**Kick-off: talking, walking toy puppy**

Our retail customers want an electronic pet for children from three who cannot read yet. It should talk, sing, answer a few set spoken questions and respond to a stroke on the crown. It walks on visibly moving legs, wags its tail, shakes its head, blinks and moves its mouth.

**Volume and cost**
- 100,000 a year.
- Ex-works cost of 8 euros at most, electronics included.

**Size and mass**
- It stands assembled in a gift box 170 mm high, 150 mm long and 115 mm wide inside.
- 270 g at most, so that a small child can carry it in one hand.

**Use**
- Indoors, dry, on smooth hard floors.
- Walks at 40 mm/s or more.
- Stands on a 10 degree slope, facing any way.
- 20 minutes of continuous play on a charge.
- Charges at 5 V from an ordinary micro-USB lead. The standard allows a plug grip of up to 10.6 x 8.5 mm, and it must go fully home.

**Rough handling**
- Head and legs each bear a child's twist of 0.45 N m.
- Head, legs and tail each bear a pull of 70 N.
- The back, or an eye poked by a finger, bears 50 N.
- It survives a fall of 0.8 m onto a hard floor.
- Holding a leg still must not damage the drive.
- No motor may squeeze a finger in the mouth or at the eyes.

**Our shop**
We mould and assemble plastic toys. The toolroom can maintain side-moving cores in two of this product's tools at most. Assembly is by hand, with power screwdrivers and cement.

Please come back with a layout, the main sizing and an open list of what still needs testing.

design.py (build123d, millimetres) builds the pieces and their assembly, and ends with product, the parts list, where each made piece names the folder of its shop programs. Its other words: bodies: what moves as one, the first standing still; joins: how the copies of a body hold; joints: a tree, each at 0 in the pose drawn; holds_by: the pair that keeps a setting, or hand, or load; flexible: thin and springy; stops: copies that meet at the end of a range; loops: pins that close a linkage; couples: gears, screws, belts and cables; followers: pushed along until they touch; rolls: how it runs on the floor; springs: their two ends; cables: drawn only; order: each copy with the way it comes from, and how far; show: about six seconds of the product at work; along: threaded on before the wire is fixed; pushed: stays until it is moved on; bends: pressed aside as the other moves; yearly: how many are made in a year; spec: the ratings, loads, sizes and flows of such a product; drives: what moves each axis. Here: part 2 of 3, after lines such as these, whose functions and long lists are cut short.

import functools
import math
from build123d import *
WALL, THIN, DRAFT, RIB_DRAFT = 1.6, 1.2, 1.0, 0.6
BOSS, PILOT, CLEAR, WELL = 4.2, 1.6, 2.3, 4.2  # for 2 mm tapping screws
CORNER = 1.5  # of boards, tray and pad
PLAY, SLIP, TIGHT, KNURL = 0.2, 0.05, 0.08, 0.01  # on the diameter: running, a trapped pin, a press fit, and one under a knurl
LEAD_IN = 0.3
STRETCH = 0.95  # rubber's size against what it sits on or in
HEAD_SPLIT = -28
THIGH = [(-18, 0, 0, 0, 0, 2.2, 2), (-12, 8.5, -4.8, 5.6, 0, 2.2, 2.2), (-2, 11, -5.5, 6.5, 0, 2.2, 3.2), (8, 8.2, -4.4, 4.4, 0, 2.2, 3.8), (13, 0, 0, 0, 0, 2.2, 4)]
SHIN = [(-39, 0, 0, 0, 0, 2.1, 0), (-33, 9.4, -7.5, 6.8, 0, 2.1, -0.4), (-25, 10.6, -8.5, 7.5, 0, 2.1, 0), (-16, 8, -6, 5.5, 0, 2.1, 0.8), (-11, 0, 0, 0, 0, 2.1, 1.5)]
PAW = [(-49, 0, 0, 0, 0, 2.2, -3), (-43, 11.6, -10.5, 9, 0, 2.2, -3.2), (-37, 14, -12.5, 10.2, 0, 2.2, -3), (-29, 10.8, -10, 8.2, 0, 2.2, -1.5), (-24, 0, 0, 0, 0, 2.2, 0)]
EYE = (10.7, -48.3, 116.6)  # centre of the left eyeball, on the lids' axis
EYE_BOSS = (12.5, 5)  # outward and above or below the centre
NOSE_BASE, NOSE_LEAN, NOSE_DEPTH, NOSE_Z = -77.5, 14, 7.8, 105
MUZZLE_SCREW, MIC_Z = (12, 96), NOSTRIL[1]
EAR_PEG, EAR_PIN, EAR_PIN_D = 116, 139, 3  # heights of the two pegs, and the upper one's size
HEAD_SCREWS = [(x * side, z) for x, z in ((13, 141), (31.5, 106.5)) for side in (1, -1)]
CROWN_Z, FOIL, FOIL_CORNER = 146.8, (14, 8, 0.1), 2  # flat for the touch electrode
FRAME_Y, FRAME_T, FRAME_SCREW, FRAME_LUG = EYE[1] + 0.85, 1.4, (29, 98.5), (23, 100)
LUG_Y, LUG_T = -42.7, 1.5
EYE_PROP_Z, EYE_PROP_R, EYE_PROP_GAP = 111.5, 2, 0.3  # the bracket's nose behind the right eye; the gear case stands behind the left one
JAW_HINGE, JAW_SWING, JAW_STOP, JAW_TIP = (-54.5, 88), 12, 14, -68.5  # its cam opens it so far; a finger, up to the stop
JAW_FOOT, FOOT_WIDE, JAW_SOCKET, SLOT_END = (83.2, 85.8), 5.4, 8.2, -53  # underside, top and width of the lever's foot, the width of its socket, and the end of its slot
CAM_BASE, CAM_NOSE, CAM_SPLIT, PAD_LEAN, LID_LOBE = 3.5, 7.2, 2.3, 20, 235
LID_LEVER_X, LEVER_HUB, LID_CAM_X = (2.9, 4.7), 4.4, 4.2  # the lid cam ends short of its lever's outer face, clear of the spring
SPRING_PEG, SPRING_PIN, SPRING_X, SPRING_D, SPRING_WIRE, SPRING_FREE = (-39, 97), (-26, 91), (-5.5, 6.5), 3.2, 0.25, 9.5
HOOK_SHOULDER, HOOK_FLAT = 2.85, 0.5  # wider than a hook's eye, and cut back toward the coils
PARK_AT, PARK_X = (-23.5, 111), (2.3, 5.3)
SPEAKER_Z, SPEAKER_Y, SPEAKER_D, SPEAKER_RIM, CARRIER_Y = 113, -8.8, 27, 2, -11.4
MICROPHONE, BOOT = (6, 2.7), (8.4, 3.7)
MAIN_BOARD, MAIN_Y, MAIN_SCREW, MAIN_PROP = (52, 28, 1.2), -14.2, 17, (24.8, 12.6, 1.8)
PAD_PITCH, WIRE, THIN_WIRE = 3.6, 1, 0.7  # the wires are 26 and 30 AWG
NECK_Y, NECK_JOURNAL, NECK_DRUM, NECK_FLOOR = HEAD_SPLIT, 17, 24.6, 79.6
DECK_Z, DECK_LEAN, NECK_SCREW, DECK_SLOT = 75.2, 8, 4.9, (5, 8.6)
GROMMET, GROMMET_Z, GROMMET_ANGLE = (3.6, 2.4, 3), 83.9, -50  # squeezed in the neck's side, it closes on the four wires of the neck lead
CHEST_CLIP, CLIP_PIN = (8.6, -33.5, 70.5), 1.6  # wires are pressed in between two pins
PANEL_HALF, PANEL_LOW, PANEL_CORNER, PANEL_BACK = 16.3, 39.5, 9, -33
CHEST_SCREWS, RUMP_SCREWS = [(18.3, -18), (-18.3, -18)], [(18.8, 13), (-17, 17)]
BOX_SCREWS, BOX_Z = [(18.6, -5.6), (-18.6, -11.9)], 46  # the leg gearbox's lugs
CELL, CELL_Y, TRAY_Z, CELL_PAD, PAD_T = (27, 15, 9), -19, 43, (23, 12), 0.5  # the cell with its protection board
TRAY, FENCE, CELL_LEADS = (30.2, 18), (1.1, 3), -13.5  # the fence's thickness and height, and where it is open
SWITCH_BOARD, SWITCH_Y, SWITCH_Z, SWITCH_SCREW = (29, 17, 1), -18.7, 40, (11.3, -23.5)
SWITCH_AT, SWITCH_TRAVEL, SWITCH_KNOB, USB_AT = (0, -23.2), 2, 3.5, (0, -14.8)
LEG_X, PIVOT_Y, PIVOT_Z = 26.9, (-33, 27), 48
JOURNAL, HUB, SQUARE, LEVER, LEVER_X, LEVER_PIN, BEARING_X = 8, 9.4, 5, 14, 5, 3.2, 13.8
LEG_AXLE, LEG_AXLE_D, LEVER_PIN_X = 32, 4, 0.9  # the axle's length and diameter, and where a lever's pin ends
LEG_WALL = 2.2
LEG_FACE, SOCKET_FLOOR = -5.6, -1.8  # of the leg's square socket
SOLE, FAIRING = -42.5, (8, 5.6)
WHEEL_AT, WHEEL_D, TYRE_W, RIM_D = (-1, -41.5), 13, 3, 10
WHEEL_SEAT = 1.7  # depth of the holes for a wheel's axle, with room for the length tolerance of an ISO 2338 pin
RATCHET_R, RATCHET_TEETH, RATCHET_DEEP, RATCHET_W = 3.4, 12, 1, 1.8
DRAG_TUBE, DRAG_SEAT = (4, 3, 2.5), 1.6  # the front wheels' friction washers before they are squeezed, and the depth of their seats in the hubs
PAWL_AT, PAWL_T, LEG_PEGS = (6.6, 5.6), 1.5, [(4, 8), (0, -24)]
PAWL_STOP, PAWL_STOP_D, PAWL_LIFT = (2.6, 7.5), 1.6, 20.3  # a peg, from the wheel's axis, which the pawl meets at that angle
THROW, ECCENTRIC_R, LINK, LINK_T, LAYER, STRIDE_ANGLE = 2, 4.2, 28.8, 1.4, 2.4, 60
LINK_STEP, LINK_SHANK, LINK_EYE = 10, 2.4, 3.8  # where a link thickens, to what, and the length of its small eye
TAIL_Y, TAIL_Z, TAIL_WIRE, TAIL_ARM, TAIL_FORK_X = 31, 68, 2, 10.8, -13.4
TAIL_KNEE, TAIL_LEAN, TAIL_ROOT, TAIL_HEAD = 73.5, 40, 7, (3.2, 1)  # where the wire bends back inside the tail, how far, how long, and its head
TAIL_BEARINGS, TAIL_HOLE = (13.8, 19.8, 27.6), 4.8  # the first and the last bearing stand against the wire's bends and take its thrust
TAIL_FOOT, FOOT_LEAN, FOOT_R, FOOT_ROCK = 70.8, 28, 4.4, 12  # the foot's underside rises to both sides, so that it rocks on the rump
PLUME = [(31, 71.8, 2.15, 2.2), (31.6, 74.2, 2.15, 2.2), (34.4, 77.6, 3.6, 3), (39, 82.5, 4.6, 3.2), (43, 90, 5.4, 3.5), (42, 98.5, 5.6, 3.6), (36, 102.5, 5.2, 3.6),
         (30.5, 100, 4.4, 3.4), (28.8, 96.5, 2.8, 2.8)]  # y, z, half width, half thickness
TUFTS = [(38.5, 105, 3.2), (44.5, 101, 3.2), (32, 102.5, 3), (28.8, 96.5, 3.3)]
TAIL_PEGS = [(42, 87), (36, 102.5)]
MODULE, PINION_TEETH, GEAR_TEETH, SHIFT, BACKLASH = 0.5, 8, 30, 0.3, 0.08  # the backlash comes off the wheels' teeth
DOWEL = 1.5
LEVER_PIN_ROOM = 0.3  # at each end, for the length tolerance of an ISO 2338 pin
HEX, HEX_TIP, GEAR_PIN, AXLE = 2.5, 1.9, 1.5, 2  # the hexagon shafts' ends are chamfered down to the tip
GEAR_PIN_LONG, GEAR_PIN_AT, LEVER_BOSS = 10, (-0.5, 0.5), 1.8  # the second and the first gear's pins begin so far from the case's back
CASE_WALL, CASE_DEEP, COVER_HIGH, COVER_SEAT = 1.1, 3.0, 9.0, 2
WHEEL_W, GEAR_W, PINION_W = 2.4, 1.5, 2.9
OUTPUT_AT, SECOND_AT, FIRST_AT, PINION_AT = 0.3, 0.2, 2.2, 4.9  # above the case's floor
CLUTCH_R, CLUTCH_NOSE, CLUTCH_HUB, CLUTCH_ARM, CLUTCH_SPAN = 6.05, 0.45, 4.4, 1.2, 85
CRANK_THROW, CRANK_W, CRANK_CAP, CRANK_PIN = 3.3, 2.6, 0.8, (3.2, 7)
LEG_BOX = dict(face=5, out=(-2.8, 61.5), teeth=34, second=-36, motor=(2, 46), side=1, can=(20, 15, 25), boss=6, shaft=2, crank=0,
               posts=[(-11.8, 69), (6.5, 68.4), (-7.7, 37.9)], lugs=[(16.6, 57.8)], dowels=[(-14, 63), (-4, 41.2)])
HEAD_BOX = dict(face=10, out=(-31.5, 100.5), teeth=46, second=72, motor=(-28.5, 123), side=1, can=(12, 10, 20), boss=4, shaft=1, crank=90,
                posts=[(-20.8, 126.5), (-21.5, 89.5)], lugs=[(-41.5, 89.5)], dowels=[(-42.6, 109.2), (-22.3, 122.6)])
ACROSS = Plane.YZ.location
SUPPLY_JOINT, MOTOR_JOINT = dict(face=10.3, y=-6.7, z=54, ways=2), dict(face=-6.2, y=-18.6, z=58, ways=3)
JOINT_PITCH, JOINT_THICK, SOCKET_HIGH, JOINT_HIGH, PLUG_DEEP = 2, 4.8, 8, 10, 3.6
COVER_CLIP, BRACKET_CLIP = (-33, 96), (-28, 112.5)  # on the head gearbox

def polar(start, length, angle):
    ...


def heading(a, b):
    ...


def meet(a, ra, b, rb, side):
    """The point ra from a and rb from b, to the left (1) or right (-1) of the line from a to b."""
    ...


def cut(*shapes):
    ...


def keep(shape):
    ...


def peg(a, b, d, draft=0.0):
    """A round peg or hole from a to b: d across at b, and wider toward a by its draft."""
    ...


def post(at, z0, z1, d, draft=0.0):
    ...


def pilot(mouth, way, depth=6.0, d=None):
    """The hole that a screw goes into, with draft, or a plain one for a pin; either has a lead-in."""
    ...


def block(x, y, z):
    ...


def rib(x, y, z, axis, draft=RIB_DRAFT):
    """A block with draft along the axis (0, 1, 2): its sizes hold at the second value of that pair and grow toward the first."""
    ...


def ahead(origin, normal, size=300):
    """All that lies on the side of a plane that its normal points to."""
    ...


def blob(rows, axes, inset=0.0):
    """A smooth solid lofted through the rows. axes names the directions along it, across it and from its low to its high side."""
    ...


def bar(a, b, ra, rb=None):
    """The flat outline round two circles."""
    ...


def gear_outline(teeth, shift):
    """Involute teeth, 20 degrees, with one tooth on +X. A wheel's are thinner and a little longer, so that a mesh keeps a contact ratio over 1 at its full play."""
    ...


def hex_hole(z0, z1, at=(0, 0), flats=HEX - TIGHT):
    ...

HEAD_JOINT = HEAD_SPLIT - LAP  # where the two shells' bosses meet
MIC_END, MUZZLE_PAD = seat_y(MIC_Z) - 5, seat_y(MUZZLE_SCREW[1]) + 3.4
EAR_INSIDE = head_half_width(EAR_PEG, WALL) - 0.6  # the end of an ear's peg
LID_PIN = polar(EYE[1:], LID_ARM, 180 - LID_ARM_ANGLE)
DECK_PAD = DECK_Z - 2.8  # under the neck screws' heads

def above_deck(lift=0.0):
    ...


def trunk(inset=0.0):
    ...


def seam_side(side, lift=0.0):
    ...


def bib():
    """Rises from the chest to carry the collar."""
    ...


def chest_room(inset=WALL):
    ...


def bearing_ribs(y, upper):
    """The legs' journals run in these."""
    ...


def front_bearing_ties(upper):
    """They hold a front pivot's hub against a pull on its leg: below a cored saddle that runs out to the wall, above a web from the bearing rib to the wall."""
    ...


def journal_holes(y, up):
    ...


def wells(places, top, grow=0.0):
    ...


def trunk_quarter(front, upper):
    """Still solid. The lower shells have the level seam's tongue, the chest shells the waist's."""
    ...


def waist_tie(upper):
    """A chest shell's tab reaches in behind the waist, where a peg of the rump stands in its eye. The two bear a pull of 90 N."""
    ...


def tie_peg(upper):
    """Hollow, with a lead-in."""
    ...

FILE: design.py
def panel_window(grow=0.0):
    half, flare = PANEL_HALF + grow, 30 * math.tan(math.radians(DRAFT))
    with BuildPart() as part:
        with BuildSketch(Plane.XZ.offset(-PANEL_BACK)):
            Polygon((-half - flare, PANEL_LOW + 30), (-half, PANEL_LOW - grow), (half, PANEL_LOW - grow), (half + flare, PANEL_LOW + 30), align=None)
            fillet(vertices().filter_by(lambda v: v.Y < PANEL_LOW + 1), PANEL_CORNER + grow)
        extrude(amount=25, dir=(0, -1, 0))
    return part.part


def make_chest_panel():
    with BuildPart() as part:
        add(trunk() & panel_window(-0.05))
        keep(seam_side(-1))
        cut(trunk(WALL - 0.2))
    return part.part


def belly_holes():
    """For the slide switch's knob, and for a micro USB plug with the standard's largest grip, 10.6 x 8.5"""
    with BuildPart() as part:
        with BuildSketch(Plane.XY.offset(30)):
            with Locations(SWITCH_AT):
                RectangleRounded(9.6, 5.2, 0.6)
            with Locations(USB_AT):
                RectangleRounded(11.4, 9.2, 1)
        extrude(amount=8)
    return part.solids()


def make_chest_lower():
    board_bosses = [(side * SWITCH_SCREW[0], SWITCH_SCREW[1]) for side in (1, -1)]
    with BuildPart() as room:
        add(trunk(WALL))
        cut(*[post(at, 28, TRAY_Z, WELL + 2.2, RIB_DRAFT) for at in CHEST_SCREWS])
        cut(*[post(at, 28, SWITCH_Z, BOSS, DRAFT) for at in board_bosses], *[post(at, 28, BOX_Z, BOSS - 0.1, RIB_DRAFT) for at in BOX_SCREWS])
        cut(*front_bearing_ties(False))
    with BuildPart() as part:
        add(trunk_quarter(True, False))
        cut(room.part)
        add(waist_tie(False))
        cut(panel_window())
        cut(journal_holes(PIVOT_Y[0], 1))
        cut(*wells(CHEST_SCREWS, TRAY_Z))
        cut(*[post(at, TRAY_Z - 3, TRAY_Z + 1, CLEAR) for at in CHEST_SCREWS])
        cut(*[pilot((*at, SWITCH_Z), (0, 0, -1), 4.5) for at in board_bosses], *[pilot((*at, BOX_Z), (0, 0, -1), 5.2) for at in BOX_SCREWS])
        cut(*belly_holes())
    return part.part


def deck_slot():
    """Lets the neck lead's plugs through."""
    with BuildPart() as part:
        with BuildSketch(Plane.XY.offset(DECK_Z - 4)):
            with Locations((0, NECK_Y)):
                RectangleRounded(*DECK_SLOT, 0.6)
        extrude(amount=8)
    return part.part


def make_chest_upper():
    tip, (x, y, z) = TRAY_Z + THIN, CHEST_CLIP
    with BuildPart() as room:
        add(chest_room())
        cut(*[post(at, 85, tip, BOSS - 0.2, RIB_DRAFT) for at in CHEST_SCREWS], *bearing_ribs(PIVOT_Y[0], True))
        cut(*front_bearing_ties(True))
        cut(*[post((side * NECK_SCREW, NECK_Y), 80, DECK_PAD, 4.6, DRAFT) for side in (1, -1)])
        cut(*[post((side * x, y + way * (WIRE + CLIP_PIN) / 2), 80, z - 2, CLIP_PIN - 0.1, RIB_DRAFT) for side in (1, -1) for way in (1, -1)])
    with BuildPart() as part:
        add(trunk_quarter(True, True))
        add(bib())
        cut(above_deck())
        cut(room.part)
        add([waist_tie(True), *[post(at, 55, tip, BOSS - 0.2, RIB_DRAFT) for at in CHEST_SCREWS]])
        cut(journal_holes(PIVOT_Y[0], -1))
        cut(*[pilot((*at, tip), (0, 0, 1), 8) for at in CHEST_SCREWS])
        cut(deck_slot(), *[post((side * NECK_SCREW, NECK_Y), 70, 80, CLEAR) for side in (1, -1)])
    return part.part


def wire_bearing(up):
    """Half of the tail wire's bearings, open that way."""
    with BuildPart() as part:
        with BuildSketch(Plane.XZ.offset(-TAIL_ARM)):
            add(bar((0, TAIL_Z), (0, TAIL_Z + up * 2), (TAIL_WIRE + PLAY) / 2, TAIL_WIRE))
        extrude(amount=TAIL_Y - TAIL_ARM - 2, dir=(0, 1, 0))
    return part.part


def make_rump_lower():
    with BuildPart() as room:
        add(trunk(WALL))
        cut(*[post(at, 28, BOX_Z, WELL + 2.2, RIB_DRAFT) for at in RUMP_SCREWS], *bearing_ribs(PIVOT_Y[1], False))
    with BuildPart() as pillar:  # carries the tail wire
        add([rib((-1.7, 1.7), (y - 0.6, y + 0.6), (30, TAIL_Z - 0.1), 2) for y in TAIL_BEARINGS[:2]])
        add(rib((-0.5, 0.5), TAIL_BEARINGS[:2], (30, TAIL_Z - 3), 2))
        keep(trunk(WALL / 2 + 0.05))
        cut(wire_bearing(1))
    with BuildPart() as part:
        add(trunk_quarter(False, False))
        cut(room.part)
        add([pillar.part, tie_peg(False)])
        cut(journal_holes(PIVOT_Y[1], 1))
        cut(*wells(RUMP_SCREWS, BOX_Z))
        cut(*[post(at, BOX_Z - 3, BOX_Z + 1, CLEAR) for at in RUMP_SCREWS])
    return part.part


def tail_slot():
    return post((0, TAIL_Y + 0.2), TAIL_Z - 3, TAIL_Z + 8, TAIL_HOLE)


def make_rump_upper():
    tip = BOX_Z + LUG_T
    with BuildPart() as room:
        add(trunk(WALL))
        cut(*[post(at, 85, tip, BOSS - 0.2, RIB_DRAFT) for at in RUMP_SCREWS], *bearing_ribs(PIVOT_Y[1], True))
        cut(*[rib((-3, 3), (y - 0.7, y + 0.7), (80, TAIL_Z), 2) - wire_bearing(-1) for y in TAIL_BEARINGS])
    with BuildPart() as part:
        add(trunk_quarter(False, True))
        cut(room.part)
        add([tie_peg(True), *[post(at, 55, tip, BOSS - 0.2, RIB_DRAFT) for at in RUMP_SCREWS]])
        cut(journal_holes(PIVOT_Y[1], -1))
        cut(*[pilot((*at, tip), (0, 0, 1), 8) for at in RUMP_SCREWS])
        cut(tail_slot())
    return part.part


def make_cell_tray():
    """Its fence leaves the cell 0.4 mm or more all round, and is open where the leads leave. Saddles under its ears find the chest's bosses."""
    x, y = CHEST_SCREWS[0][0], CHEST_SCREWS[0][1] - CELL_Y
    with BuildPart() as part:
        with BuildSketch():
            RectangleRounded(*TRAY, CORNER)
        extrude(amount=THIN + FENCE[1])
        with BuildSketch(Plane.XY.offset(THIN)):
            RectangleRounded(TRAY[0] - 2 * FENCE[0], TRAY[1] - 2 * FENCE[0], CORNER - FENCE[0])
            with Locations((TRAY[0] / 2, CELL_LEADS - CELL_Y)):
                Rectangle(3, 3.6)
        extrude(amount=FENCE[1], mode=Mode.SUBTRACT)
        with BuildSketch():
            with Locations((0, y)):
                SlotCenterToCenter(2 * x, 4.8)
            with Locations((x, y), (-x, y)):
                Circle(CLEAR / 2, mode=Mode.SUBTRACT)
        extrude(amount=THIN)
        for side in (1, -1):
            add(block((side * (x - 4.6), side * (x - 2)), (y - 2.2, y + 2.2), (0, -1.4)) - post((side * x, y), -2, 0, WELL + 2.2 + PLAY, 5))
    return part.part


def make_cell_pad():
    with BuildPart() as part:
        with BuildSketch():
            RectangleRounded(*CELL_PAD, CORNER)
        extrude(amount=PAD_T)
    return part.part


# Tail

HAIRPIN = (CRANK_PIN[0] + TAIL_WIRE) / 2 + PLAY  # from the crank pin's middle to each prong
WIRE_BEND = 2.5
TAIL_WAY = Vector(0, *polar((0, 0), 1, 90 - TAIL_LEAN))
TAIL_PATH = [(0, *polar((TAIL_Y, TAIL_KNEE), TAIL_ROOT, 90 - TAIL_LEAN)), (0, TAIL_Y, TAIL_KNEE), (0, TAIL_Y, TAIL_Z), (0, TAIL_ARM, TAIL_Z),
             (TAIL_FORK_X, TAIL_ARM, LEG_BOX["out"][1] + HAIRPIN), (TAIL_FORK_X, LEG_BOX["out"][0] - CRANK_THROW - 1.5, LEG_BOX["out"][1] + HAIRPIN)]
PRONG = 2 * CRANK_THROW + 4.5


def wire_head(play=0.0):
    tip = Vector(TAIL_PATH[0])
    return peg(tip - TAIL_WAY * (TAIL_HEAD[1] + play / 2), tip + TAIL_WAY * play, TAIL_HEAD[0] + play)


def make_tail_wire():
    end = Vector(TAIL_PATH[-1])
    turn = end - Vector(0, 0, 2 * HAIRPIN)
    with BuildPart() as part:
        with BuildLine():
            FilletPolyline(*TAIL_PATH, radius=WIRE_BEND)
            ThreePointArc(end, end - Vector(0, HAIRPIN, HAIRPIN), turn)
            Line(turn, turn + Vector(0, PRONG, 0))
        with BuildSketch(Plane(TAIL_PATH[0], x_dir=(1, 0, 0), z_dir=TAIL_WAY)):
            Circle(TAIL_WIRE / 2)
        sweep()
        add(wire_head())
    return part.part


def plume(rows, inset=0.0):
    path = Edge.make_spline([(0, y, z) for y, z, *_ in PLUME], parameters=list(range(len(PLUME))))
    with BuildPart() as part:
        for y, z, wide, thick in rows:
            way = (0, 0, 1) if z == PLUME[0][1] else path.tangent_at(Vector(0, y, z))
            with BuildSketch(Plane((0, y, z), x_dir=(1, 0, 0), z_dir=way)):
                Ellipse(thick - inset, wide + 0.1 - inset)
        loft()
    return part.part


@functools.cache
def tail_body():
    """Both halves as one. They close round the wire's bend, which keys the tail, and behind its head, which holds a pull of 90 N."""
    foot = Plane((0, TAIL_Y, TAIL_FOOT)).rotated((-FOOT_LEAN, 0, 0))
    with BuildPart() as groove:
        with BuildLine():
            FilletPolyline(*TAIL_PATH[:3], radius=WIRE_BEND)
        with BuildSketch(Plane(TAIL_PATH[0], x_dir=(1, 0, 0), z_dir=TAIL_WAY)):
            Circle((TAIL_WIRE + SLIP) / 2)
        sweep()
        add(wire_head(PLAY / 2))
    with BuildPart() as part:
        with BuildSketch(Plane(foot.origin, x_dir=foot.y_dir, z_dir=(1, 0, 0))):
            Polygon((0, 0), (FOOT_R, 0), (FOOT_R, 1.3), (2.6, 2), (0, 3.6), align=None)
        revolve(axis=Axis(foot.origin, foot.z_dir))
        cut(*[ahead(foot.origin, -foot.z_dir.rotate(Axis((0, 0, 0), foot.y_dir), side * FOOT_ROCK)) for side in (1, -1)])
        add(plume(PLUME))
        add([Solid.make_sphere(r, Plane((0, y, z), x_dir=(0, 0, -1), z_dir=(0, 1, 0))) for y, z, r in TUFTS])
        cut(plume(PLUME[3:-1], 1.5).cut(*[along_x(at, -4, 4, 3.4) for at in TAIL_PEGS]), groove.part)
    return part.part


def make_tail():
    """The left half."""
    with BuildPart() as part:
        add(tail_body())
        keep(ahead((0, 0, 0), (1, 0, 0)))
        cut(*[pilot((0, *at), (1, 0, 0), 2, DOWEL + SLIP) for at in TAIL_PEGS])
    return part.part


def make_tail_cover():
    with BuildPart() as part:
        add(tail_body())
        keep(ahead((0, 0, 0), (-1, 0, 0)))
        add([along_x(at, -1, 1.7, DOWEL) for at in TAIL_PEGS])
    return part.part


# Legs, about the pivot's axis; the left leg's seam is x = 0

PAWL_PIN, PAWL_PEG = ((WHEEL_AT[0] + y, WHEEL_AT[1] + z) for y, z in (PAWL_AT, PAWL_STOP))
WHEEL_HALF = TYRE_W / 2 + RATCHET_W


@functools.cache
def leg_body(inset=0.0):
    with BuildPart() as paw:
        add(blob(PAW, "zyx", inset))
        keep(rib((0, 30), (-30, 30), (SOLE + inset + 0.5, 0), 0, DRAFT) + rib((0, -30), (-30, 30), (SOLE + inset + 0.5, 0), 0, DRAFT))
    with BuildPart() as fairing:
        with BuildSketch(Plane(origin=(0, *WHEEL_AT), x_dir=(1, 0, 0), z_dir=(0, -1, 0))):
            Ellipse(*(size - min(inset, THIN) for size in FAIRING))
            split(bisect_by=Plane.YZ)
        revolve(axis=Axis((0, *WHEEL_AT), (0, 0, 1)))
    with BuildPart() as part:
        add(blob(THIGH, "zyx", inset))
        add(blob(SHIN, "zyx", inset))
        add(paw.part)
        add(fairing.part)
    return part.part


def along_x(at, x0, x1, d, draft=0.0):
    return peg((x0, *at), (x1, *at), d, draft)


def wheel_room():
    outline = Plane.YZ.offset(-TYRE_W / 2 - 0.4) * bar(WHEEL_AT, polar(WHEEL_AT, 6, -90), WHEEL_D / 2 + 0.5)
    return Solid.extrude(outline, (TYRE_W + 0.8, 0, 0))


def leg_socket(grow=0.0):
    half = SQUARE / 2 + 0.03 + grow
    return block((-12, SOCKET_FLOOR + grow), (-half, half), (-half, half))


def make_left_leg_inner():
    with BuildPart() as room:
        add(leg_body(LEG_WALL))
        cut(along_x((0, 0), -10, SOCKET_FLOOR + 1.3, SQUARE + 4.2, DRAFT), along_x(WHEEL_AT, -14, -WHEEL_HALF - 0.2, BOSS, DRAFT))
        cut(along_x(PAWL_PIN, -14, -WHEEL_HALF - 0.1, 3.6, DRAFT), *[along_x(at, -14, 1, BOSS, DRAFT) for at in LEG_PEGS])
        cut(along_x(PAWL_PEG, -14, -WHEEL_HALF - 0.3, 2.6, DRAFT))
    with BuildPart() as part:
        add(leg_body())
        add(along_x((0, 0), -3, LEG_FACE, JOURNAL + 0.6, DRAFT))
        keep(ahead((0, 0, 0), (-1, 0, 0)))
        cut(room.part)
        add(along_x(PAWL_PIN, -WHEEL_HALF - 1, WHEEL_HALF + 2, 1.5, RIB_DRAFT))
        add(along_x(PAWL_PEG, -WHEEL_HALF - 1, WHEEL_HALF, PAWL_STOP_D, RIB_DRAFT))  # the pawl can't swing over when the puppy lies on its back
        cut(leg_socket(), wheel_room())
        cut(along_x((0, 0), -3, 1, CLEAR), pilot((-WHEEL_HALF - 0.2, *WHEEL_AT), (-1, 0, 0), WHEEL_SEAT, AXLE + SLIP), *[pilot((0, *at), (-1, 0, 0), 2.8, 2.05) for at in LEG_PEGS])
    return part.part


def make_left_leg_outer():
    with BuildPart() as room:
        add(leg_body(LEG_WALL))
        cut(along_x(WHEEL_AT, 14, WHEEL_HALF + 0.2, BOSS, DRAFT), along_x(PAWL_PIN, 14, WHEEL_HALF + 0.1, 3.6, DRAFT))
        cut(*[along_x(at, 14, -1, 2, RIB_DRAFT) for at in LEG_PEGS])
    with BuildPart() as part:
        add(leg_body())
        keep(ahead((0, 0, 0), (1, 0, 0)))
        cut(room.part)
        add([along_x(at, 1, -2.4, 1.96) for at in LEG_PEGS])
        cut(wheel_room())
        cut(pilot((WHEEL_HALF + 0.2, *WHEEL_AT), (1, 0, 0), WHEEL_SEAT, AXLE + SLIP), pilot((WHEEL_HALF + 0.1, *PAWL_PIN), (1, 0, 0), 2.2, 1.7))
    return part.part


def make_right_leg_inner():
    with BuildPart() as part:
        add(make_left_leg_inner())
        mirror(about=Plane.YZ, mode=Mode.REPLACE)
    return part.part


def make_right_leg_outer():
    with BuildPart() as part:
        add(make_left_leg_outer())
        mirror(about=Plane.YZ, mode=Mode.REPLACE)
    return part.part


RATCHET_STOP = 75  # where a tooth meets the pawl


def make_wheel():
    """The pawl meets the ratchet on +Z in left and right paws alike, so all four wheels go in the same way round; the other ratchet serves only as a hub."""
    step = 360 / RATCHET_TEETH
    with BuildPart() as part:
        with BuildSketch():
            Polygon(*[polar((0, 0), r, RATCHET_STOP + k * step + turn) for k in range(RATCHET_TEETH) for r, turn in ((RATCHET_R - RATCHET_DEEP, 0), (RATCHET_R, 0), (RATCHET_R, 4))], align=None)
        extrude(amount=WHEEL_HALF, both=True)
        Cylinder(RIM_D / 2, TYRE_W)
        Hole((AXLE + PLAY) / 2)
        cut(post((0, 0), -WHEEL_HALF, DRAG_SEAT - WHEEL_HALF, DRAG_TUBE[0] * STRETCH, RIB_DRAFT))  # a front wheel's friction washer sits here, on the side without a pawl
    return part.part


def make_tyre():
    with BuildPart() as part:
        Cylinder(WHEEL_D / 2, TYRE_W)
        fillet(part.edges().filter_by(GeomType.CIRCLE), 0.8)
        Hole(RIM_D * STRETCH / 2)
    return part.part


def make_friction_washer():
    """About the wheel's axis. It turns with a front wheel and rubs on the leg's boss, so that the puppy can't roll downhill; drawn squeezed, 0.02 short of the boss."""
    low, high = -WHEEL_HALF - 0.18, DRAG_SEAT - WHEEL_HALF
    with BuildPart() as part:
        add(post((0, 0), low, high, DRAG_TUBE[0]))
        cut(post((0, 0), low, high, DRAG_TUBE[1]))
    return part.part


def make_pawl():
    """About the wheel's axis. Its weight drops it behind a tooth, so the wheel only rolls forward."""
    toe, half = polar((0, 0), RATCHET_R - RATCHET_DEEP + 0.2, RATCHET_STOP - 2), WHEEL_HALF - 0.05
    with BuildPart() as part:
        with BuildSketch(Plane.XY.offset(half - PAWL_T)):
            Polygon(toe, polar(toe, 3.2, 25), polar(PAWL_AT, 1.6, -80), polar(PAWL_AT, 1.6, 110), polar(toe, 2.6, RATCHET_STOP - 8), align=None)
        extrude(amount=PAWL_T)
        add(post(PAWL_AT, half, -half, 3.5, RIB_DRAFT))
        cut(post(PAWL_AT, -half, half, 1.6 + PLAY))
    return part.part


def make_leg_pivot():
    """Along Z from the trunk's middle outward, with its lever along Y. The axle in its bore bears what splays or squeezes a pair of legs."""
    shoulder, end = LEG_X + LEG_FACE, LEG_X + SOCKET_FLOOR
    with BuildPart() as part:
        with BuildSketch(Plane.XY.offset(LEVER_X)):
            add(bar((0, 0), (0, LEVER), HUB / 2 - 0.6, 3))
        extrude(amount=2)
        add([post((0, 0), LEVER_X, BEARING_X - 0.35, HUB - 0.15, RIB_DRAFT), post((0, 0), LEVER_X, shoulder, JOURNAL - 0.15, RIB_DRAFT)])
        add(post((0, LEVER), LEVER_X, LEVER_PIN_X, LEVER_PIN, RIB_DRAFT))
        chamfer(part.faces().sort_by(Axis.Z)[0].edges(), LEAD_IN)
        with BuildSketch(Plane.XY.offset(shoulder)):
            RectangleRounded(SQUARE, SQUARE, 0.6)
        extrude(amount=end - shoulder, taper=RIB_DRAFT)
        cut(post((0, 0), LEVER_X, (LEG_AXLE + PLAY) / 2, LEG_AXLE_D + PLAY / 2, RIB_DRAFT), post((0, 0), LEVER_X, LEVER_X + LEAD_IN, LEG_AXLE_D + PLAY, 45))
        cut(pilot((0, 0, end), (0, 0, -1), 7.4))
    return part.part


# Gearboxes

def centres(box):
    """Where the second and the first compound gear stand."""
    stage = MODULE * (PINION_TEETH + GEAR_TEETH) / 2
    second = polar(box["out"], MODULE * (PINION_TEETH + box["teeth"]) / 2, box["second"])
    return second, meet(second, stage, box["motor"], stage, box["side"])


def floor(box):
    return box["face"] + THIN


def chambers(box):
    """Place and clear diameter of the room for the output wheel, both compound gears and the pinion."""
    return [(box["out"], MODULE * box["teeth"] + 1.5), *((at, MODULE * GEAR_TEETH + 1.5) for at in centres(box)), (box["motor"], 6.6)]


def case_outline(box):
    with BuildSketch() as sketch:
        for at, d in chambers(box):
            with Locations(at):
                Circle(d / 2 + CASE_WALL)
        for at in box["posts"] + box["lugs"]:
            add(bar(at, min((place for place, _ in chambers(box)), key=lambda place: math.dist(at, place)), BOSS / 2 + 0.1, 4))
        with Locations(*box["dowels"]):
            Circle(DOWEL / 2 + CASE_WALL)
    return sketch.sketch


def gear_case(box):
    """The motor stands against its back, the gears run in its front, and posts reach back to the bracket."""
    face, top, (second, first) = box["face"], floor(box) + CASE_DEEP, centres(box)
    with BuildPart() as part:
        with BuildSketch(Plane.XY.offset(face)):
            add(case_outline(box))
        extrude(amount=top - face)
        cut(*[post(at, floor(box), top, d) for at, d in chambers(box)])
        add([post(first, face, floor(box) + FIRST_AT - 0.2, 3.6), *[post(at, face, -face, BOSS - 0.3, RIB_DRAFT) for at in box["posts"]]])
        add([post(second, face, face - 1.4, 3.4), *[post(at, top, top + CASE_WALL, DOWEL) for at in box["dowels"]]])
        chamfer(part.faces().group_by(Axis.Z)[-1].edges(), LEAD_IN)
        cut(post(box["out"], face, top, CLUTCH_HUB + PLAY), post(box["motor"], face, top, box["boss"] + 0.1))
        cut(*[post(at, face + start, top, GEAR_PIN + SLIP) for at, start in zip((second, first), GEAR_PIN_AT)])
        cut(*[pilot((*at, top), (0, 0, -1), 5) for at in box["posts"] + box["lugs"]], *[pilot((*at, -face), (0, 0, 1), 5.6) for at in box["posts"]])
    return part.part


def forked_lug(z0, z1, screw, x, y):
    """A flat lug along Z with a notch for a screw; x and y are its sizes in the drawing's plane."""
    middle, way = [sum(x) / 2, sum(y) / 2], math.copysign(1, z1 - z0)
    across = int(abs(x[1] - x[0]) < abs(y[1] - y[0]))
    middle[across], reach = screw[0], Vector(1 - (across == 0), 1 - (across == 1), 0) * 3
    centre = Vector(*middle, screw[1])
    notch = Solid.extrude(Plane(centre - reach, x_dir=(0, 0, way), z_dir=reach) * bar((0, 0), (9, 0), CLEAR / 2), reach * 2)
    return rib(x, y, (z0, z1), 2) - notch


def gear_cover(box):
    low, top = floor(box) + CASE_DEEP, floor(box) + COVER_HIGH
    with BuildPart() as part:
        with BuildSketch(Plane.XY.offset(low)):
            add(case_outline(box))
        extrude(amount=CASE_WALL)
        add([post(at, low + 0.5, low + COVER_SEAT, BOSS) for at in box["posts"] + box["lugs"]])
        add([post(at, low + 0.5, top, d + 2 * CASE_WALL - 0.3, DRAFT) for at, d in chambers(box)[1:]])
        cut(*[post(at, low - 1, top - CASE_WALL, d - 0.2, DRAFT) for at, d in chambers(box)[1:]])
        for at, start in zip(centres(box), GEAR_PIN_AT):
            end = box["face"] + start + GEAR_PIN_LONG + SLIP
            add(post(at, max(top + 0.4, end + 0.9), floor(box) + FIRST_AT + PINION_W + GEAR_W + 0.25, 3.5))
            cut(post(at, low, end, GEAR_PIN + SLIP))
        cut(*[post(at, low, top, CLEAR) for at in box["posts"] + box["lugs"]], *[post(at, low, low + CASE_WALL, DOWEL + SLIP) for at in box["dowels"]])
    return part.part


def joint_width(joint):
    return joint["ways"] * JOINT_PITCH + 2.2


def socket_seat(joint):
    """Two jaws and a ledge, between which an in-line socket is glued."""
    face, y, z, half = joint["face"], joint["y"], joint["z"], joint_width(joint) / 2 + SLIP
    way = math.copysign(1, face)
    return [block((y - 1, y + half), (z - 1, z), (face - way / 2, face + way)),
            *[block((y + side * half, y + side * (half + 1)), (z + 4, z + 7), (face - way / 2, face + way * 3)) for side in (1, -1)]]


def wire_clip(at, face, gap):
    """Two pins on a gearbox's side, between which upright leads are pressed in."""
    way = math.copysign(1, face)
    return [post((at[0] + side * (gap + CLIP_PIN) / 2, at[1]), face - way / 2, face + way * 4, CLIP_PIN - 0.1, RIB_DRAFT) for side in (1, -1)]


def gussets(plate, end):
    """Before and along both edges of a lug of the head gearbox."""
    z = FRAME_LUG[1]
    corners = [(LUG_Y + 0.5, plate), (LUG_Y - 1.7, plate), (LUG_Y + 0.1, end), (LUG_Y + 0.5, end)]
    return [Solid.extrude(Face(Wire.make_polygon([(y, z + side * 2.4 - 0.5, x) for y, x in corners])), (0, 1, 0)) for side in (1, -1)]


def make_leg_case():
    return gear_case(LEG_BOX)


def make_leg_cover():
    low, (front, rear), high = floor(LEG_BOX) + CASE_DEEP, (BOX_SCREWS[0], RUMP_SCREWS[0]), (BOX_Z + 0.1, BOX_Z + LUG_T - 0.1)
    with BuildPart() as part:
        add(gear_cover(LEG_BOX))
        add(block((front[1] - 2.8, -1.5), (BOX_Z - 2.5, BOX_Z + 8), (low, low + CASE_WALL)) - post(centres(LEG_BOX)[0], low - 1, low + 2, chambers(LEG_BOX)[1][1] + 0.5))
        add(socket_seat(SUPPLY_JOINT))
        add(forked_lug(low + 0.5, front[0] + 1.8, front[::-1], (front[1] - 2.5, front[1] + 4), high))
        add(forked_lug(floor(LEG_BOX) + COVER_HIGH - 0.05, rear[0] + 1.8, rear[::-1], (rear[1] - 2.6, rear[1] + 2.6), (BOX_Z, BOX_Z + LUG_T - 0.1)))
        cut(post(centres(LEG_BOX)[1], low, LEG_BOX["face"] + GEAR_PIN_AT[1] + GEAR_PIN_LONG + SLIP, GEAR_PIN + SLIP))
    return part.part


def motor_outline(box, grow=0.0):
    wide, flat, _ = box["can"]
    with BuildSketch() as sketch:
        Circle(wide / 2 + grow)
        Rectangle(wide + 10, flat + 2 * grow, mode=Mode.INTERSECT)
    return sketch.sketch


def motor_pocket():
    (y, z), face, (wide, flat, long) = LEG_BOX["motor"], LEG_BOX["face"], LEG_BOX["can"]
    return post((y, z), -face, face - long, wide + 0.1, RIB_DRAFT) & block((y - wide, y + wide), (z - flat / 2 - 0.1, z + flat / 2 + 0.1), (0, -long))


def make_leg_bracket():
    """Carries the crank shaft's far end, and clasps the motor's end with two hooks."""
    box, (front, rear) = LEG_BOX, (BOX_SCREWS[1], RUMP_SCREWS[1])
    (y, z), face, end = box["motor"], -box["face"], box["face"] - box["can"][2]
    with BuildPart() as clasp:
        add(post((y, z), face, end - 1.1, box["can"][0] + 2.4, RIB_DRAFT))
        keep(rib((y - 20, y + 20), (z - 3, z + 3), (face, end - 2), 2))
        add(forked_lug(-TRAY[0] / 2 - 0.6, front[0] - 1.8, front[::-1], (front[1] - 2.4, y - 10.4), (BOX_Z, BOX_Z + LUG_T - 0.1)))
        add(forked_lug(face - 0.5, rear[0] - 1.8, rear[::-1], (y + 10.4, rear[1] + 2.5), (BOX_Z + 0.1, BOX_Z + LUG_T - 0.1)))
        cut(post((y, z), face, end - 3, box["can"][0] - 5))
    with BuildPart() as part:
        with BuildSketch(Plane.XY.offset(face)):
            with Locations((y + 0.8, z)):
                add(motor_outline(box, 2.1))
            add([bar(box["out"], (y, z), 4, 7), bar(box["posts"][2], (y, z), 2.3, 5), *[bar(at, box["out"], 2.3, 4) for at in box["posts"][:2]]])
            add([bar((y, z + 0.7), (rear[1] + 1.3, z + 0.7), 3, 1.8), bar(box["posts"][0], (y - 7.2, z + 2), 2.2, 3.6)])
            with Locations((MOTOR_JOINT["y"] + 2, MOTOR_JOINT["z"] + 3)):
                RectangleRounded(joint_width(MOTOR_JOINT) + 7, 9, 0.5)
        extrude(amount=-THIN)
        add([clasp.part, *socket_seat(MOTOR_JOINT)])
        cut(motor_pocket())
        cut(post(box["out"], face, face - 2, CLUTCH_HUB + PLAY), *[post(at, face, face - 2, CLEAR) for at in box["posts"]])
    return part.part


def lever_bosses(side):
    """The levers' hinge pin and the springs' pin lie trapped between these."""
    root, end = side * HEAD_BOX["face"], side * (HEAD_BOX["face"] - LEVER_BOSS)
    return [post(at, root, end, BOSS - 0.2, DRAFT) for at in (JAW_HINGE, SPRING_PIN)]


def lever_pin_holes(side):
    mouth = side * (HEAD_BOX["face"] - LEVER_BOSS)
    return [pilot((*at, mouth), (0, 0, side), LEVER_BOSS + LEVER_PIN_ROOM, AXLE + SLIP) for at in (JAW_HINGE, SPRING_PIN)]


def make_head_case():
    face = HEAD_BOX["face"]
    with BuildPart() as part:
        add(gear_case(HEAD_BOX))
        with BuildSketch(Plane.XY.offset(face)):
            add(bar(JAW_HINGE, polar(HEAD_BOX["lugs"][0], 1.6, 170), 2.7, 3.2))
            with Locations(HEAD_BOX["lugs"][0]):
                Circle(PILOT / 2, mode=Mode.SUBTRACT)
        extrude(amount=THIN)
        add([post(PARK_AT, face, PARK_X[1], BOSS - 0.2, DRAFT), *lever_bosses(1)])
        cut(pilot((*PARK_AT, PARK_X[1]), (0, 0, 1), 6), *lever_pin_holes(1))
    return part.part


def make_head_cover():
    low, (x, z) = floor(HEAD_BOX) + CASE_DEEP, FRAME_LUG
    with BuildPart() as part:
        add(gear_cover(HEAD_BOX))
        add(forked_lug(low + 0.5, x + 2.2, (z, x), (LUG_Y + 0.02, LUG_Y + LUG_T), (z - 3, z + 3)))
        add(wire_clip(COVER_CLIP, low + CASE_WALL, 2 * WIRE))
    return part.part


def make_head_bracket():
    box, (x, z) = HEAD_BOX, FRAME_LUG
    face, knee, prop = -box["face"], (LUG_Y + 1.5, z), (FRAME_Y + FRAME_T + EYE_PROP_GAP + EYE_PROP_R, EYE_PROP_Z)
    with BuildPart() as part:
        with BuildSketch(Plane.XY.offset(face)):
            add([bar(box["out"], box["motor"], 5, 6.5), bar(box["posts"][0], box["motor"], 2.3, 5), bar(box["posts"][1], box["out"], 2.3, 5)])
            add([bar(SPRING_PIN, box["out"], 2.6, 4), bar(knee, box["out"], 3.8, 5), bar(JAW_HINGE, (-41, 91), 2.7, 2.8), bar((-41, 91), box["out"], 2.8, 4.5)])
            add(bar(prop, (box["out"][0], EYE_PROP_Z), EYE_PROP_R, 5))  # backs the eye frame when a finger pokes the eye
            with Locations(*[polar(box["motor"], 4.2, angle) for angle in (90, 270)]):  # for the motor's solder tags
                Rectangle(3, 1.8, mode=Mode.SUBTRACT)
        extrude(amount=-THIN)
        add(forked_lug(face - 0.5, -x - 2.2, (z, -x), (LUG_Y + 0.02, LUG_Y + LUG_T), (z - 3, z + 3)))
        add([*gussets(face - 0.5, 2.6 - x), *wire_clip(BRACKET_CLIP, face - THIN, 2 * THIN_WIRE)])
        can = Pos(*box["motor"], face) * Rot(0, 0, 90)
        add([can * block((-1.8, 1.8), (side * (box["can"][1] / 2 + 0.05), side * (box["can"][1] / 2 + 1.2)), (0, 2.5)) for side in (1, -1)])
        cut(post(box["out"], face, face - 2, CLUTCH_HUB + PLAY), post(box["motor"], face, face - 2, box["boss"] + 0.1))
        cut(*[post(at, face, face - 2, CLEAR) for at in box["posts"]])
        add(lever_bosses(-1))
        cut(*lever_pin_holes(-1))
    return part.part


def pinion(box):
    with BuildPart() as part:
        with BuildSketch():
            add(gear_outline(PINION_TEETH, SHIFT))
        extrude(amount=PINION_W - 0.2)
        cut(post((0, 0), 0, PINION_W, box["shaft"] - KNURL))
    return part.part


def make_leg_pinion():
    return pinion(LEG_BOX)

def make_head_pinion():
    return pinion(HEAD_BOX)


def make_compound_gear():
    with BuildPart() as part:
        with BuildSketch():
            add(gear_outline(PINION_TEETH, SHIFT))
        extrude(amount=PINION_W)
        with BuildSketch(Plane.XY.offset(PINION_W)):
            add(gear_outline(GEAR_TEETH, -SHIFT))
        extrude(amount=GEAR_W)
        cut(post((0, 0), 0, PINION_W + GEAR_W, GEAR_PIN + PLAY / 2))
    return part.part


CLUTCH_WEB = 0.9


def clutch_nose(angle, grow=0.0):
    """A flank of 60 degrees takes the drive; one of 15 lets go the other way."""
    tip = CLUTCH_R + CLUTCH_NOSE + grow
    corners = [(CLUTCH_R - 1.2, -9), (tip, 0), (tip, 2), (CLUTCH_R - 0.05, 18), (CLUTCH_R - 1.2, 17)]
    return Face(Wire.make_polygon([polar((0, 0), r, angle + turn) for r, turn in corners]))


def output_wheel(box):
    """Turns loose on the clutch's hub; the clutch's noses sit in the notches of its rim."""
    with BuildPart() as part:
        with BuildSketch():
            add(gear_outline(box["teeth"], -SHIFT))
        extrude(amount=WHEEL_W)
        with BuildSketch(Plane.XY.offset(CLUTCH_WEB)):
            Circle(CLUTCH_R)
            add([clutch_nose(30 * k, 0.03) for k in range(12)])
        extrude(amount=WHEEL_W, mode=Mode.SUBTRACT)
        cut(post((0, 0), 0, WHEEL_W, CLUTCH_HUB + PLAY / 2))
    return part.part


def make_leg_wheel():
    return output_wheel(LEG_BOX)


def make_head_wheel():
    return output_wheel(HEAD_BOX)


def make_clutch():
    """Three sprung arms. The drive pulls on them, which draws their noses inward: they slip at about 38 mN m."""
    middle = CLUTCH_R - CLUTCH_NOSE - 0.1 - CLUTCH_ARM / 2
    with BuildPart() as part:
        with BuildSketch(Plane.XY.offset(CLUTCH_WEB)):
            Circle(CLUTCH_HUB / 2 + 0.4)
            for angle in (0, 120, 240):
                SlotArc(Edge.make_three_point_arc(*(polar((0, 0), middle, angle + turn) for turn in (-CLUTCH_SPAN, -40, 12))), CLUTCH_ARM)
                add([bar((0, 0), polar((0, 0), middle, angle - CLUTCH_SPAN), 1, 0.7), clutch_nose(angle)])
        extrude(amount=WHEEL_W - CLUTCH_WEB)
        add(post((0, 0), -OUTPUT_AT - THIN, WHEEL_W, CLUTCH_HUB))  # the hub is the shaft's journal
        cut(hex_hole(-2, 4))
    return part.part


def shaft_ends(box):
    return -floor(box) - 0.2 - CRANK_W + CRANK_CAP, floor(box) + OUTPUT_AT + WHEEL_W


def hex_shaft(box):
    low, high = shaft_ends(box)
    with BuildPart() as part:
        with BuildSketch():
            RegularPolygon(HEX / 2, 6, major_radius=False, rotation=30)
        extrude(amount=high - low)
        with BuildSketch(Plane.XZ):
            Polygon((0, 0), (HEX_TIP / 2, 0), (HEX_TIP / 2 + 1, 1), (HEX_TIP / 2 + 1, high - low - 1), (HEX_TIP / 2, high - low), (0, high - low), align=None)
        revolve(mode=Mode.INTERSECT)
    return part.part


def make_crank_shaft():
    return hex_shaft(LEG_BOX)


def make_cam_shaft():
    return hex_shaft(HEAD_BOX)


def make_crank():
    """Its hub is the shaft's second journal. Its blind hole keeps the shaft in, and the fork that it drives keeps it on."""
    with BuildPart() as part:
        with BuildSketch():
            add(bar((0, 0), (CRANK_THROW, 0), 2.8, 2.2))
        extrude(amount=-CRANK_W)
        add([post((CRANK_THROW, 0), -CRANK_W, -CRANK_W - CRANK_PIN[1], CRANK_PIN[0], RIB_DRAFT), post((0, 0), 0, THIN + 0.2, CLUTCH_HUB)])
        cut(hex_hole(CRANK_CAP - CRANK_W, 2))
    return part.part


def make_eccentric():
    with BuildPart() as part:
        add([post((THROW, 0), 0, LAYER - LINK_T - 0.2, 2 * ECCENTRIC_R + 1.4), post((THROW, 0), 0, LAYER, 2 * ECCENTRIC_R)])
        cut(hex_hole(-1, LAYER + 1))
    return part.part


def make_link():
    """Thin but wide where the four lie side by side, and thick beyond: it buckles at 60 N, twice what a forced leg gives. The small eyes of a pair always overlap, so neither can leave its pin."""
    eye = LEVER_PIN + 2.6
    with BuildPart() as part:
        with BuildSketch():
            Circle(ECCENTRIC_R + 1.25)
            add(bar((0, 0), (LINK_STEP + 2, 0), 3.4, 2))
            fillet(vertices().filter_by(lambda v: 2 < v.X < LINK_STEP), 3)
        extrude(amount=LINK_T)
        with BuildSketch():
            add(bar((LINK_STEP + 1.9, 0), (LINK, 0), 1.9, 1.8))
        extrude(amount=LINK_SHANK, dir=(0, 0, 1))
        add(post((LINK, 0), 0, LINK_EYE, eye, RIB_DRAFT))
        cut(post((0, 0), 0, LINK_T, 2 * ECCENTRIC_R + PLAY), post((LINK, 0), LINK_EYE, 0, LEVER_PIN + PLAY, RIB_DRAFT))
    return part.part


PAD_NORMAL = 180 - PAD_LEAN  # from the cam shaft toward the levers
CAM_REST = PAD_NORMAL - HEAD_BOX["crank"]  # the same, on the parked cams


def cam(outline, z0, z1, hub_end):
    with BuildPart() as part:
        with BuildSketch(Plane.XY.offset(z0)):
            add(outline)
        extrude(amount=z1 - z0, dir=(0, 0, 1))
        add(post((0, 0), (z0 + z1) / 2, hub_end, 4.8, RIB_DRAFT))
        cut(hex_hole(-12, 12), post((0, 0), hub_end, z0 - 2 if hub_end < 0 else z1 + 2, 3, RIB_DRAFT))  # the hub is only a spacer
    return part.part


def make_jaw_cam():
    """Two lobes: the mouth opens twice a turn."""
    return cam(Face(Wire([Edge.make_ellipse(CAM_NOSE, CAM_BASE)])).rotate(Axis.Z, CAM_REST + 90), -1, CAM_SPLIT, 0.2 - HEAD_BOX["face"])


def make_lid_cam():
    """One lobe: a blink each turn. It leaves the park switch just before the rest pose, and the motor coasts the last 15 degrees."""
    return cam(bar((0, 0), polar((0, 0), CAM_NOSE - 2.8, CAM_REST + LID_LOBE), CAM_BASE, 2.8), CAM_SPLIT, LID_CAM_X, HEAD_BOX["face"] - 0.2)


def lever_outline():
    """From the jaw's hinge back under the eye frame, and up along the cam."""
    touch = polar(HEAD_BOX["out"], CAM_BASE + 1.4, PAD_NORMAL)
    heel, toe = polar(touch, 10, PAD_NORMAL + 90), polar(touch, -4.5, PAD_NORMAL + 90)
    with BuildSketch() as sketch:
        add([bar(JAW_HINGE, (heel[0], heel[1] - 1), 2.5, 1.5), bar(heel, toe, 1.4), bar(SPRING_PEG, heel, 1.5, 1.3), bar(heel, (heel[0] - 4, heel[1] - 1.5), 1.3)])
    return sketch.sketch, toe


def hook_shoulder(root, x):
    """On a lever's peg: it keeps the spring out at x, beside the cam's sweep."""
    side, way = math.copysign(1, x), heading(SPRING_PEG, SPRING_PIN)
    end, toward_coils = x - side * SPRING_WIRE, (*polar((0, 0), 1, way), side * math.tan(math.radians(DRAFT)))
    return post(SPRING_PEG, root, end, HOOK_SHOULDER, RIB_DRAFT) - ahead((*polar(SPRING_PEG, HOOK_FLAT, way), end), toward_coils)


def make_jaw_lever():
    (y, z), (low, high), far = JAW_HINGE, JAW_FOOT, 0.2 + LEVER_BOSS - HEAD_BOX["face"]
    with BuildPart() as part:
        with BuildSketch():
            add(lever_outline()[0])
        extrude(amount=2, both=True)
        with BuildSketch():
            Polygon((JAW_TIP, low + LEAD_IN), (JAW_TIP + 1, low), (y - 1, low), (y + 2.4, z - 1.8), (y - 2.4, z + 1.2), (y - 5, high), (JAW_TIP + 1, high), (JAW_TIP, high - LEAD_IN), align=None)
            with Locations(JAW_HINGE):
                Circle(3)
        extrude(amount=FOOT_WIDE / 2, both=True)
        add([post(JAW_HINGE, 0, far, LEVER_HUB, RIB_DRAFT), post(SPRING_PEG, 0, far - LEVER_BOSS, 1.6, RIB_DRAFT), hook_shoulder(-1, SPRING_X[0])])
        cut(post(JAW_HINGE, -12, 5, AXLE + PLAY))
    return part.part


def make_lid_lever():
    (z0, z1), far = LID_LEVER_X, HEAD_BOX["face"] - LEVER_BOSS - 0.2
    base, toe = lever_outline()
    way, reach = heading(JAW_HINGE, LID_PIN), math.dist(JAW_HINGE, LID_PIN)
    inner, outer, neck = polar(JAW_HINGE, reach - 0.2, way), polar(JAW_HINGE, reach + 1.2, way), (-37, 113)
    with BuildPart() as part:
        with BuildSketch(Plane.XY.offset(z0)):
            add([base, bar(toe, neck, 1.39), bar(neck, polar(inner, 1.2, way - 120), 1.4), bar(inner, outer, 2.2)])
            add(bar(inner, outer, (GEAR_PIN + PLAY) / 2), mode=Mode.SUBTRACT)
        extrude(amount=z1 - z0, dir=(0, 0, 1))
        add([post(JAW_HINGE, z0 + 1, far, LEVER_HUB, RIB_DRAFT), post(SPRING_PEG, z0 + 1, far + LEVER_BOSS, 1.6, RIB_DRAFT), hook_shoulder(z0 + 1, SPRING_X[1])])
        cut(post(JAW_HINGE, 0, 12, AXLE + PLAY / 2))
    return part.part


SPRING_FITTED = round(math.dist(SPRING_PEG, SPRING_PIN) - 1.9, 1)


def make_spring():
    with BuildPart() as part:
        add(post((0, 0), 0, SPRING_FITTED, SPRING_D))
        cut(post((0, 0), 0, SPRING_FITTED, SPRING_D - 2 * SPRING_WIRE))
    return part.part


def board(size, holes):
    with BuildPart() as part:
        with BuildSketch():
            RectangleRounded(*size[:2], CORNER)
            with Locations(*holes):
                Circle(1.1, mode=Mode.SUBTRACT)
        extrude(amount=size[2])
    return part.part


MAIN_HOLES = [(side * MAIN_SCREW, 0) for side in (1, -1)]
SWITCH_HOLES = [(side * SWITCH_SCREW[0], SWITCH_Y - SWITCH_SCREW[1]) for side in (1, -1)]  # it lies face down


def make_main_board():
    return board(MAIN_BOARD, MAIN_HOLES)


def make_switch_board():
    return board(SWITCH_BOARD, SWITCH_HOLES)


# Bought parts

def make_screw(length):
    with BuildPart() as part:
        with BuildSketch(Plane.XZ):
            Polygon((0, -length), (0.2, -length), (1, 1.6 - length), (1, 0), (1.9, 0), (1.9, 0.96), (1.3, 1.66), (0, 1.66), align=None)
        revolve()
        with BuildSketch(Plane.XY.offset(0.8)):
            Rectangle(2, 0.5)
            Rectangle(0.5, 2)
        extrude(amount=1, mode=Mode.SUBTRACT)
    return part.part


def make_pin(d, length):
    with BuildPart() as part:
        add(post((0, 0), 0, length, d))
        chamfer(part.edges().filter_by(GeomType.CIRCLE), d / 10)
    return part.part


def make_grommet():
    with BuildPart() as part:
        add(post((0, 0), 0, GROMMET[2], GROMMET[0]))
        cut(post((0, 0), 0, GROMMET[2], GROMMET[1]))
    return part.part


def make_washer():
    with BuildPart() as part:
        add(post((0, 0), 0, 0.5, 6))
        cut(post((0, 0), 0, 0.5, 2.7))
    return part.part


def make_motor(box):
    """Its face is z = 0."""
    wide, flat, long = box["can"]
    with BuildPart() as part:
        with BuildSketch():
            add(motor_outline(box))
        extrude(amount=-long)
        chamfer(part.faces().sort_by(Axis.Z)[0].edges(), (wide - 4) / 10)
        add(post((0, 0), -long - 1.6, 1.1, box["boss"]))
        add([block((side * 0.35 * wide - 0.2, side * 0.35 * wide + 0.2), (-0.8, 0.8), (-long - 2, -long)) for side in (1, -1)] if box is HEAD_BOX else
            [block((side * 4.5 - 0.8, side * 4.5 + 0.8), (4.8, 5.2), (-long - 1.5, -long)) for side in (1, -1)])
        cut(post((0, 0), -long - 1, 2, box["shaft"] + 0.04))
    return part.part


def make_rotor(box):
    with BuildPart() as part:
        add(post((0, 0), -box["can"][2] - 0.9, THIN + PINION_AT + PINION_W - 0.2, box["shaft"]))
    return part.part


def make_cell():
    with BuildPart() as part:
        Box(*CELL, align=(Align.CENTER, Align.CENTER, Align.MIN))
        fillet(part.edges().filter_by(Axis.X), 1.5)
    return part.part


def make_speaker():
    with BuildPart() as part:
        add([post((0, 0), 0, SPEAKER_RIM, SPEAKER_D), post((0, 0), 0, SPEAKER_RIM + 0.8, 20), post((0, 0), 0, 4.4, 12)])
        cut(post((0, 0), 0, 0.6, SPEAKER_D - 3))
    return part.part


def make_microphone():
    with BuildPart() as part:
        add(post((0, 0), 0, MICROPHONE[1], MICROPHONE[0]))
    return part.part


def make_park_switch():
    """A block with two bronze leaves that hang behind the lid cam. It is set by swinging it about its screw."""
    (y, z), (z0, z1) = PARK_AT, PARK_X
    leaf = HEAD_BOX["out"][0] + CAM_NOSE - 0.6
    with BuildPart() as part:
        add(block((leaf - 0.8, y + 2.6), (z - 1.8, z + 2.6), (z0, z1)))
        add([block((at, at + 0.1), (z - long, z), (z0 + 0.5, z1 - 0.5)) for at, long in ((leaf, 13), (leaf + 0.5, 11))])
        cut(post(PARK_AT, z0, z1, CLEAR - 0.1))
    return part.part


def make_slide_switch():
    with BuildPart() as part:
        add(block((-4.3, 4.3), (-2.15, 2.15), (0, 4)))
        cut(block((-SWITCH_TRAVEL - 0.05, SWITCH_TRAVEL + 0.05), (-1.05, 1.05), (2, 4)))
    return part.part


def make_switch_knob():
    """Drawn switched on."""
    with BuildPart() as part:
        add(block((0, SWITCH_TRAVEL), (-1, 1), (2, 4 + SWITCH_KNOB)))
    return part.part


def make_socket(joint):
    with BuildPart() as part:
        Box(JOINT_THICK, joint_width(joint), SOCKET_HIGH, align=(Align.CENTER, Align.CENTER, Align.MIN))
        with Locations((0, 0, SOCKET_HIGH)):
            Box(JOINT_THICK - 1.4, joint_width(joint) - 1.4, 2 * PLUG_DEEP + PLAY, mode=Mode.SUBTRACT)
    return part.part


def make_plug(joint):
    """About its socket's foot."""
    with BuildPart() as part:
        with Locations((0, 0, SOCKET_HIGH)):
            Box(JOINT_THICK - 1.38, joint_width(joint) - 1.38, 2 * PLUG_DEEP)
        split(bisect_by=Plane.XY.offset(SOCKET_HIGH), keep=Keep.BOTTOM)
        with Locations((0, 0, SOCKET_HIGH)):
            Box(JOINT_THICK - 0.3, joint_width(joint) - 0.4, JOINT_HIGH - SOCKET_HIGH, align=(Align.CENTER, Align.CENTER, Align.MIN))
    return part.part


def make_usb_socket():
    """Micro-B to the USB 2.0 standard, 6.9 x 1.85 inside."""
    with BuildPart() as part:
        add(block((-3.75, 3.75), (-1.25, 1.25), (0, 5.5)))
        cut(block((-3.45, 3.45), (-0.92, 0.93), (1.5, 6)) - block((-2.5, 2.5), (0, 0.6), (1, 4.5)))
    return part.part


# Where everything sits

X, Y, Z = Vector(1, 0, 0), Vector(0, 1, 0), Vector(0, 0, 1)
SIDES = (1, -1)


def across(at, x, turn=0.0, side=1):
    """The place of a piece that is drawn about its own Z, which then points to that side of the puppy."""
    return ACROSS * Pos(*at, x) * Rot(0, 0, turn) * Rot(90 - 90 * side, 0, 0)


def facing(at, way):
    return Plane(at, x_dir=Y if abs(way.X) > 0.5 else X, z_dir=way).location


def meshed(a, turn, teeth, b):
    """How the pinion at b stands when the gear at a stands at that turn."""
    return heading(a, b) + 180 + 180 / PINION_TEETH - (turn - heading(a, b)) * teeth / PINION_TEETH


def train(box):
    """The places of the second gear, the first gear and the motor's pinion."""
    second, first = centres(box)
    second_turn = meshed(box["out"], 0, box["teeth"], second)
    first_turn = meshed(second, second_turn, GEAR_TEETH, first)
    return (across(second, floor(box) + SECOND_AT, second_turn), across(first, floor(box) + FIRST_AT, first_turn),
            across(box["motor"], floor(box) + PINION_AT, meshed(first, first_turn, GEAR_TEETH, box["motor"])))


class Leg:
    """One leg with its linkage. Legs that stand across a corner swing together."""

    def __init__(self, number, side, rear):
        self.number, self.side, self.rear = number, side, rear
        self.name = f"{('front', 'rear')[rear]} {'left' if side > 0 else 'right'}"
        self.pivot, self.phase = (PIVOT_Y[rear], PIVOT_Z), STRIDE_ANGLE + 180 * ((side < 0) != rear)
        self.eccentric = polar(LEG_BOX["out"], THROW, self.phase)
        self.pin = meet(self.pivot, LEVER, self.eccentric, LINK, -1 if rear else 1)
        self.swing = heading(self.pivot, self.pin) - 90
        self.link_x = side * (rear * LAYER + LAYER - 0.1 - LINK_T / 2)
        self.link_side = -side if rear else side  # its thick side faces its neighbour's layer
        self.place = Pos(side * LEG_X, *self.pivot) * Rot(self.swing, 0, 0)
        self.halves = [f"{'Left' if side > 0 else 'Right'} leg {half}-{rear + 1}" for half in ("inner", "outer")]
        self.washers = [] if rear else [f"Friction washer-{(number + 1) // 2}"]

    def point(self, x, at):
        return (self.place * Pos(self.side * x, *at)).position

    def copy(self, piece):
        return f"{piece}-{self.number}"


LEGS = [Leg(1, 1, 0), Leg(2, 1, 1), Leg(3, -1, 0), Leg(4, -1, 1)]
BOXES = (LEG_BOX, HEAD_BOX)
WHEEL_PIN = 2 * (WHEEL_HALF + 1.7)
CROWN_NORMAL = Vector(0, -math.tan(math.radians(DRAFT)), 1).normalized()
FOIL_AT = Vector(0, HEAD_SPLIT, CROWN_Z) + CROWN_NORMAL.cross(X) * -(FOIL[1] / 2 + 2)
MAIN_PLACE = facing((0, MAIN_Y, SPEAKER_Z), -Y)
SWITCH_PLACE = facing((0, SWITCH_Y, SWITCH_Z + SWITCH_BOARD[2]), -Z)
MIC_PLACE = facing((0, MIC_END + 1 + BOOT[1], MIC_Z), -Y)


def joint_at(joint, high=0.0):
    return Vector(joint["face"] + math.copysign(JOINT_THICK / 2, joint["face"]), joint["y"], joint["z"] + high)


def cover_screws(box):
    return [across(at, floor(box) + CASE_DEEP + COVER_SEAT) for at in box["posts"] + box["lugs"]]


def bracket_screws(box):
    return [across(at, -floor(box), 0, -1) for at in box["posts"]]


def pair(x, y, z, way):
    return [facing((side * x, y, z), way) for side in SIDES]


SCREWS = {  # what they hold: their length and places
    "leg cover": (6, cover_screws(LEG_BOX)),
    "head cover": (6, cover_screws(HEAD_BOX)),
    "switch board": (5, pair(*SWITCH_SCREW, SWITCH_Z + SWITCH_BOARD[2], Z)),
    "leg bracket": (6, bracket_screws(LEG_BOX)),
    "head bracket": (6, bracket_screws(HEAD_BOX)),
    "park switch": (8, [across(PARK_AT, PARK_X[0], 0, -1)]),
    "leg gearbox": (6, [facing((*at, BOX_Z + LUG_T - 0.1), Z) for at in BOX_SCREWS]),
    "head": (6, [facing((x, HEAD_JOINT + WALL, z), Y) for x, z in HEAD_SCREWS]),
    "eye frame": (6, pair(FRAME_SCREW[0], FRAME_Y + FRAME_T, FRAME_SCREW[1], Y)),
    "head gearbox": (6, pair(FRAME_LUG[0], LUG_Y + LUG_T, FRAME_LUG[1], Y)),
    "eyes": (6, pair(EYE[0] + EYE_BOSS[0], FRAME_Y + FRAME_T, EYE[2] - EYE_BOSS[1], Y)),
    "nose": (6, [facing((0, NOSE_BASE + 2.2, NOSE_Z), Y)]),
    "ears": (6, [facing((side * (EAR_INSIDE - 0.5), HEAD_SPLIT, EAR_PEG), -side * X) for side in SIDES]),
    "legs": (8, [leg.place * across((0, 0), leg.side * (SOCKET_FLOOR + 1.3), 0, leg.side) for leg in LEGS]),
    "chest": (8, [facing((*at, TRAY_Z - 1.5), -Z) for at in CHEST_SCREWS]),
    "rump": (8, [facing((*at, BOX_Z - 1.5), -Z) for at in RUMP_SCREWS]),
    "neck": (8, pair(NECK_SCREW, NECK_Y, DECK_PAD, -Z)),
    "muzzle": (8, pair(MUZZLE_SCREW[0], MUZZLE_PAD, MUZZLE_SCREW[1], Y)),
    "main board": (8, pair(MAIN_SCREW, MAIN_Y - MAIN_BOARD[2], SPEAKER_Z, -Y)),
}
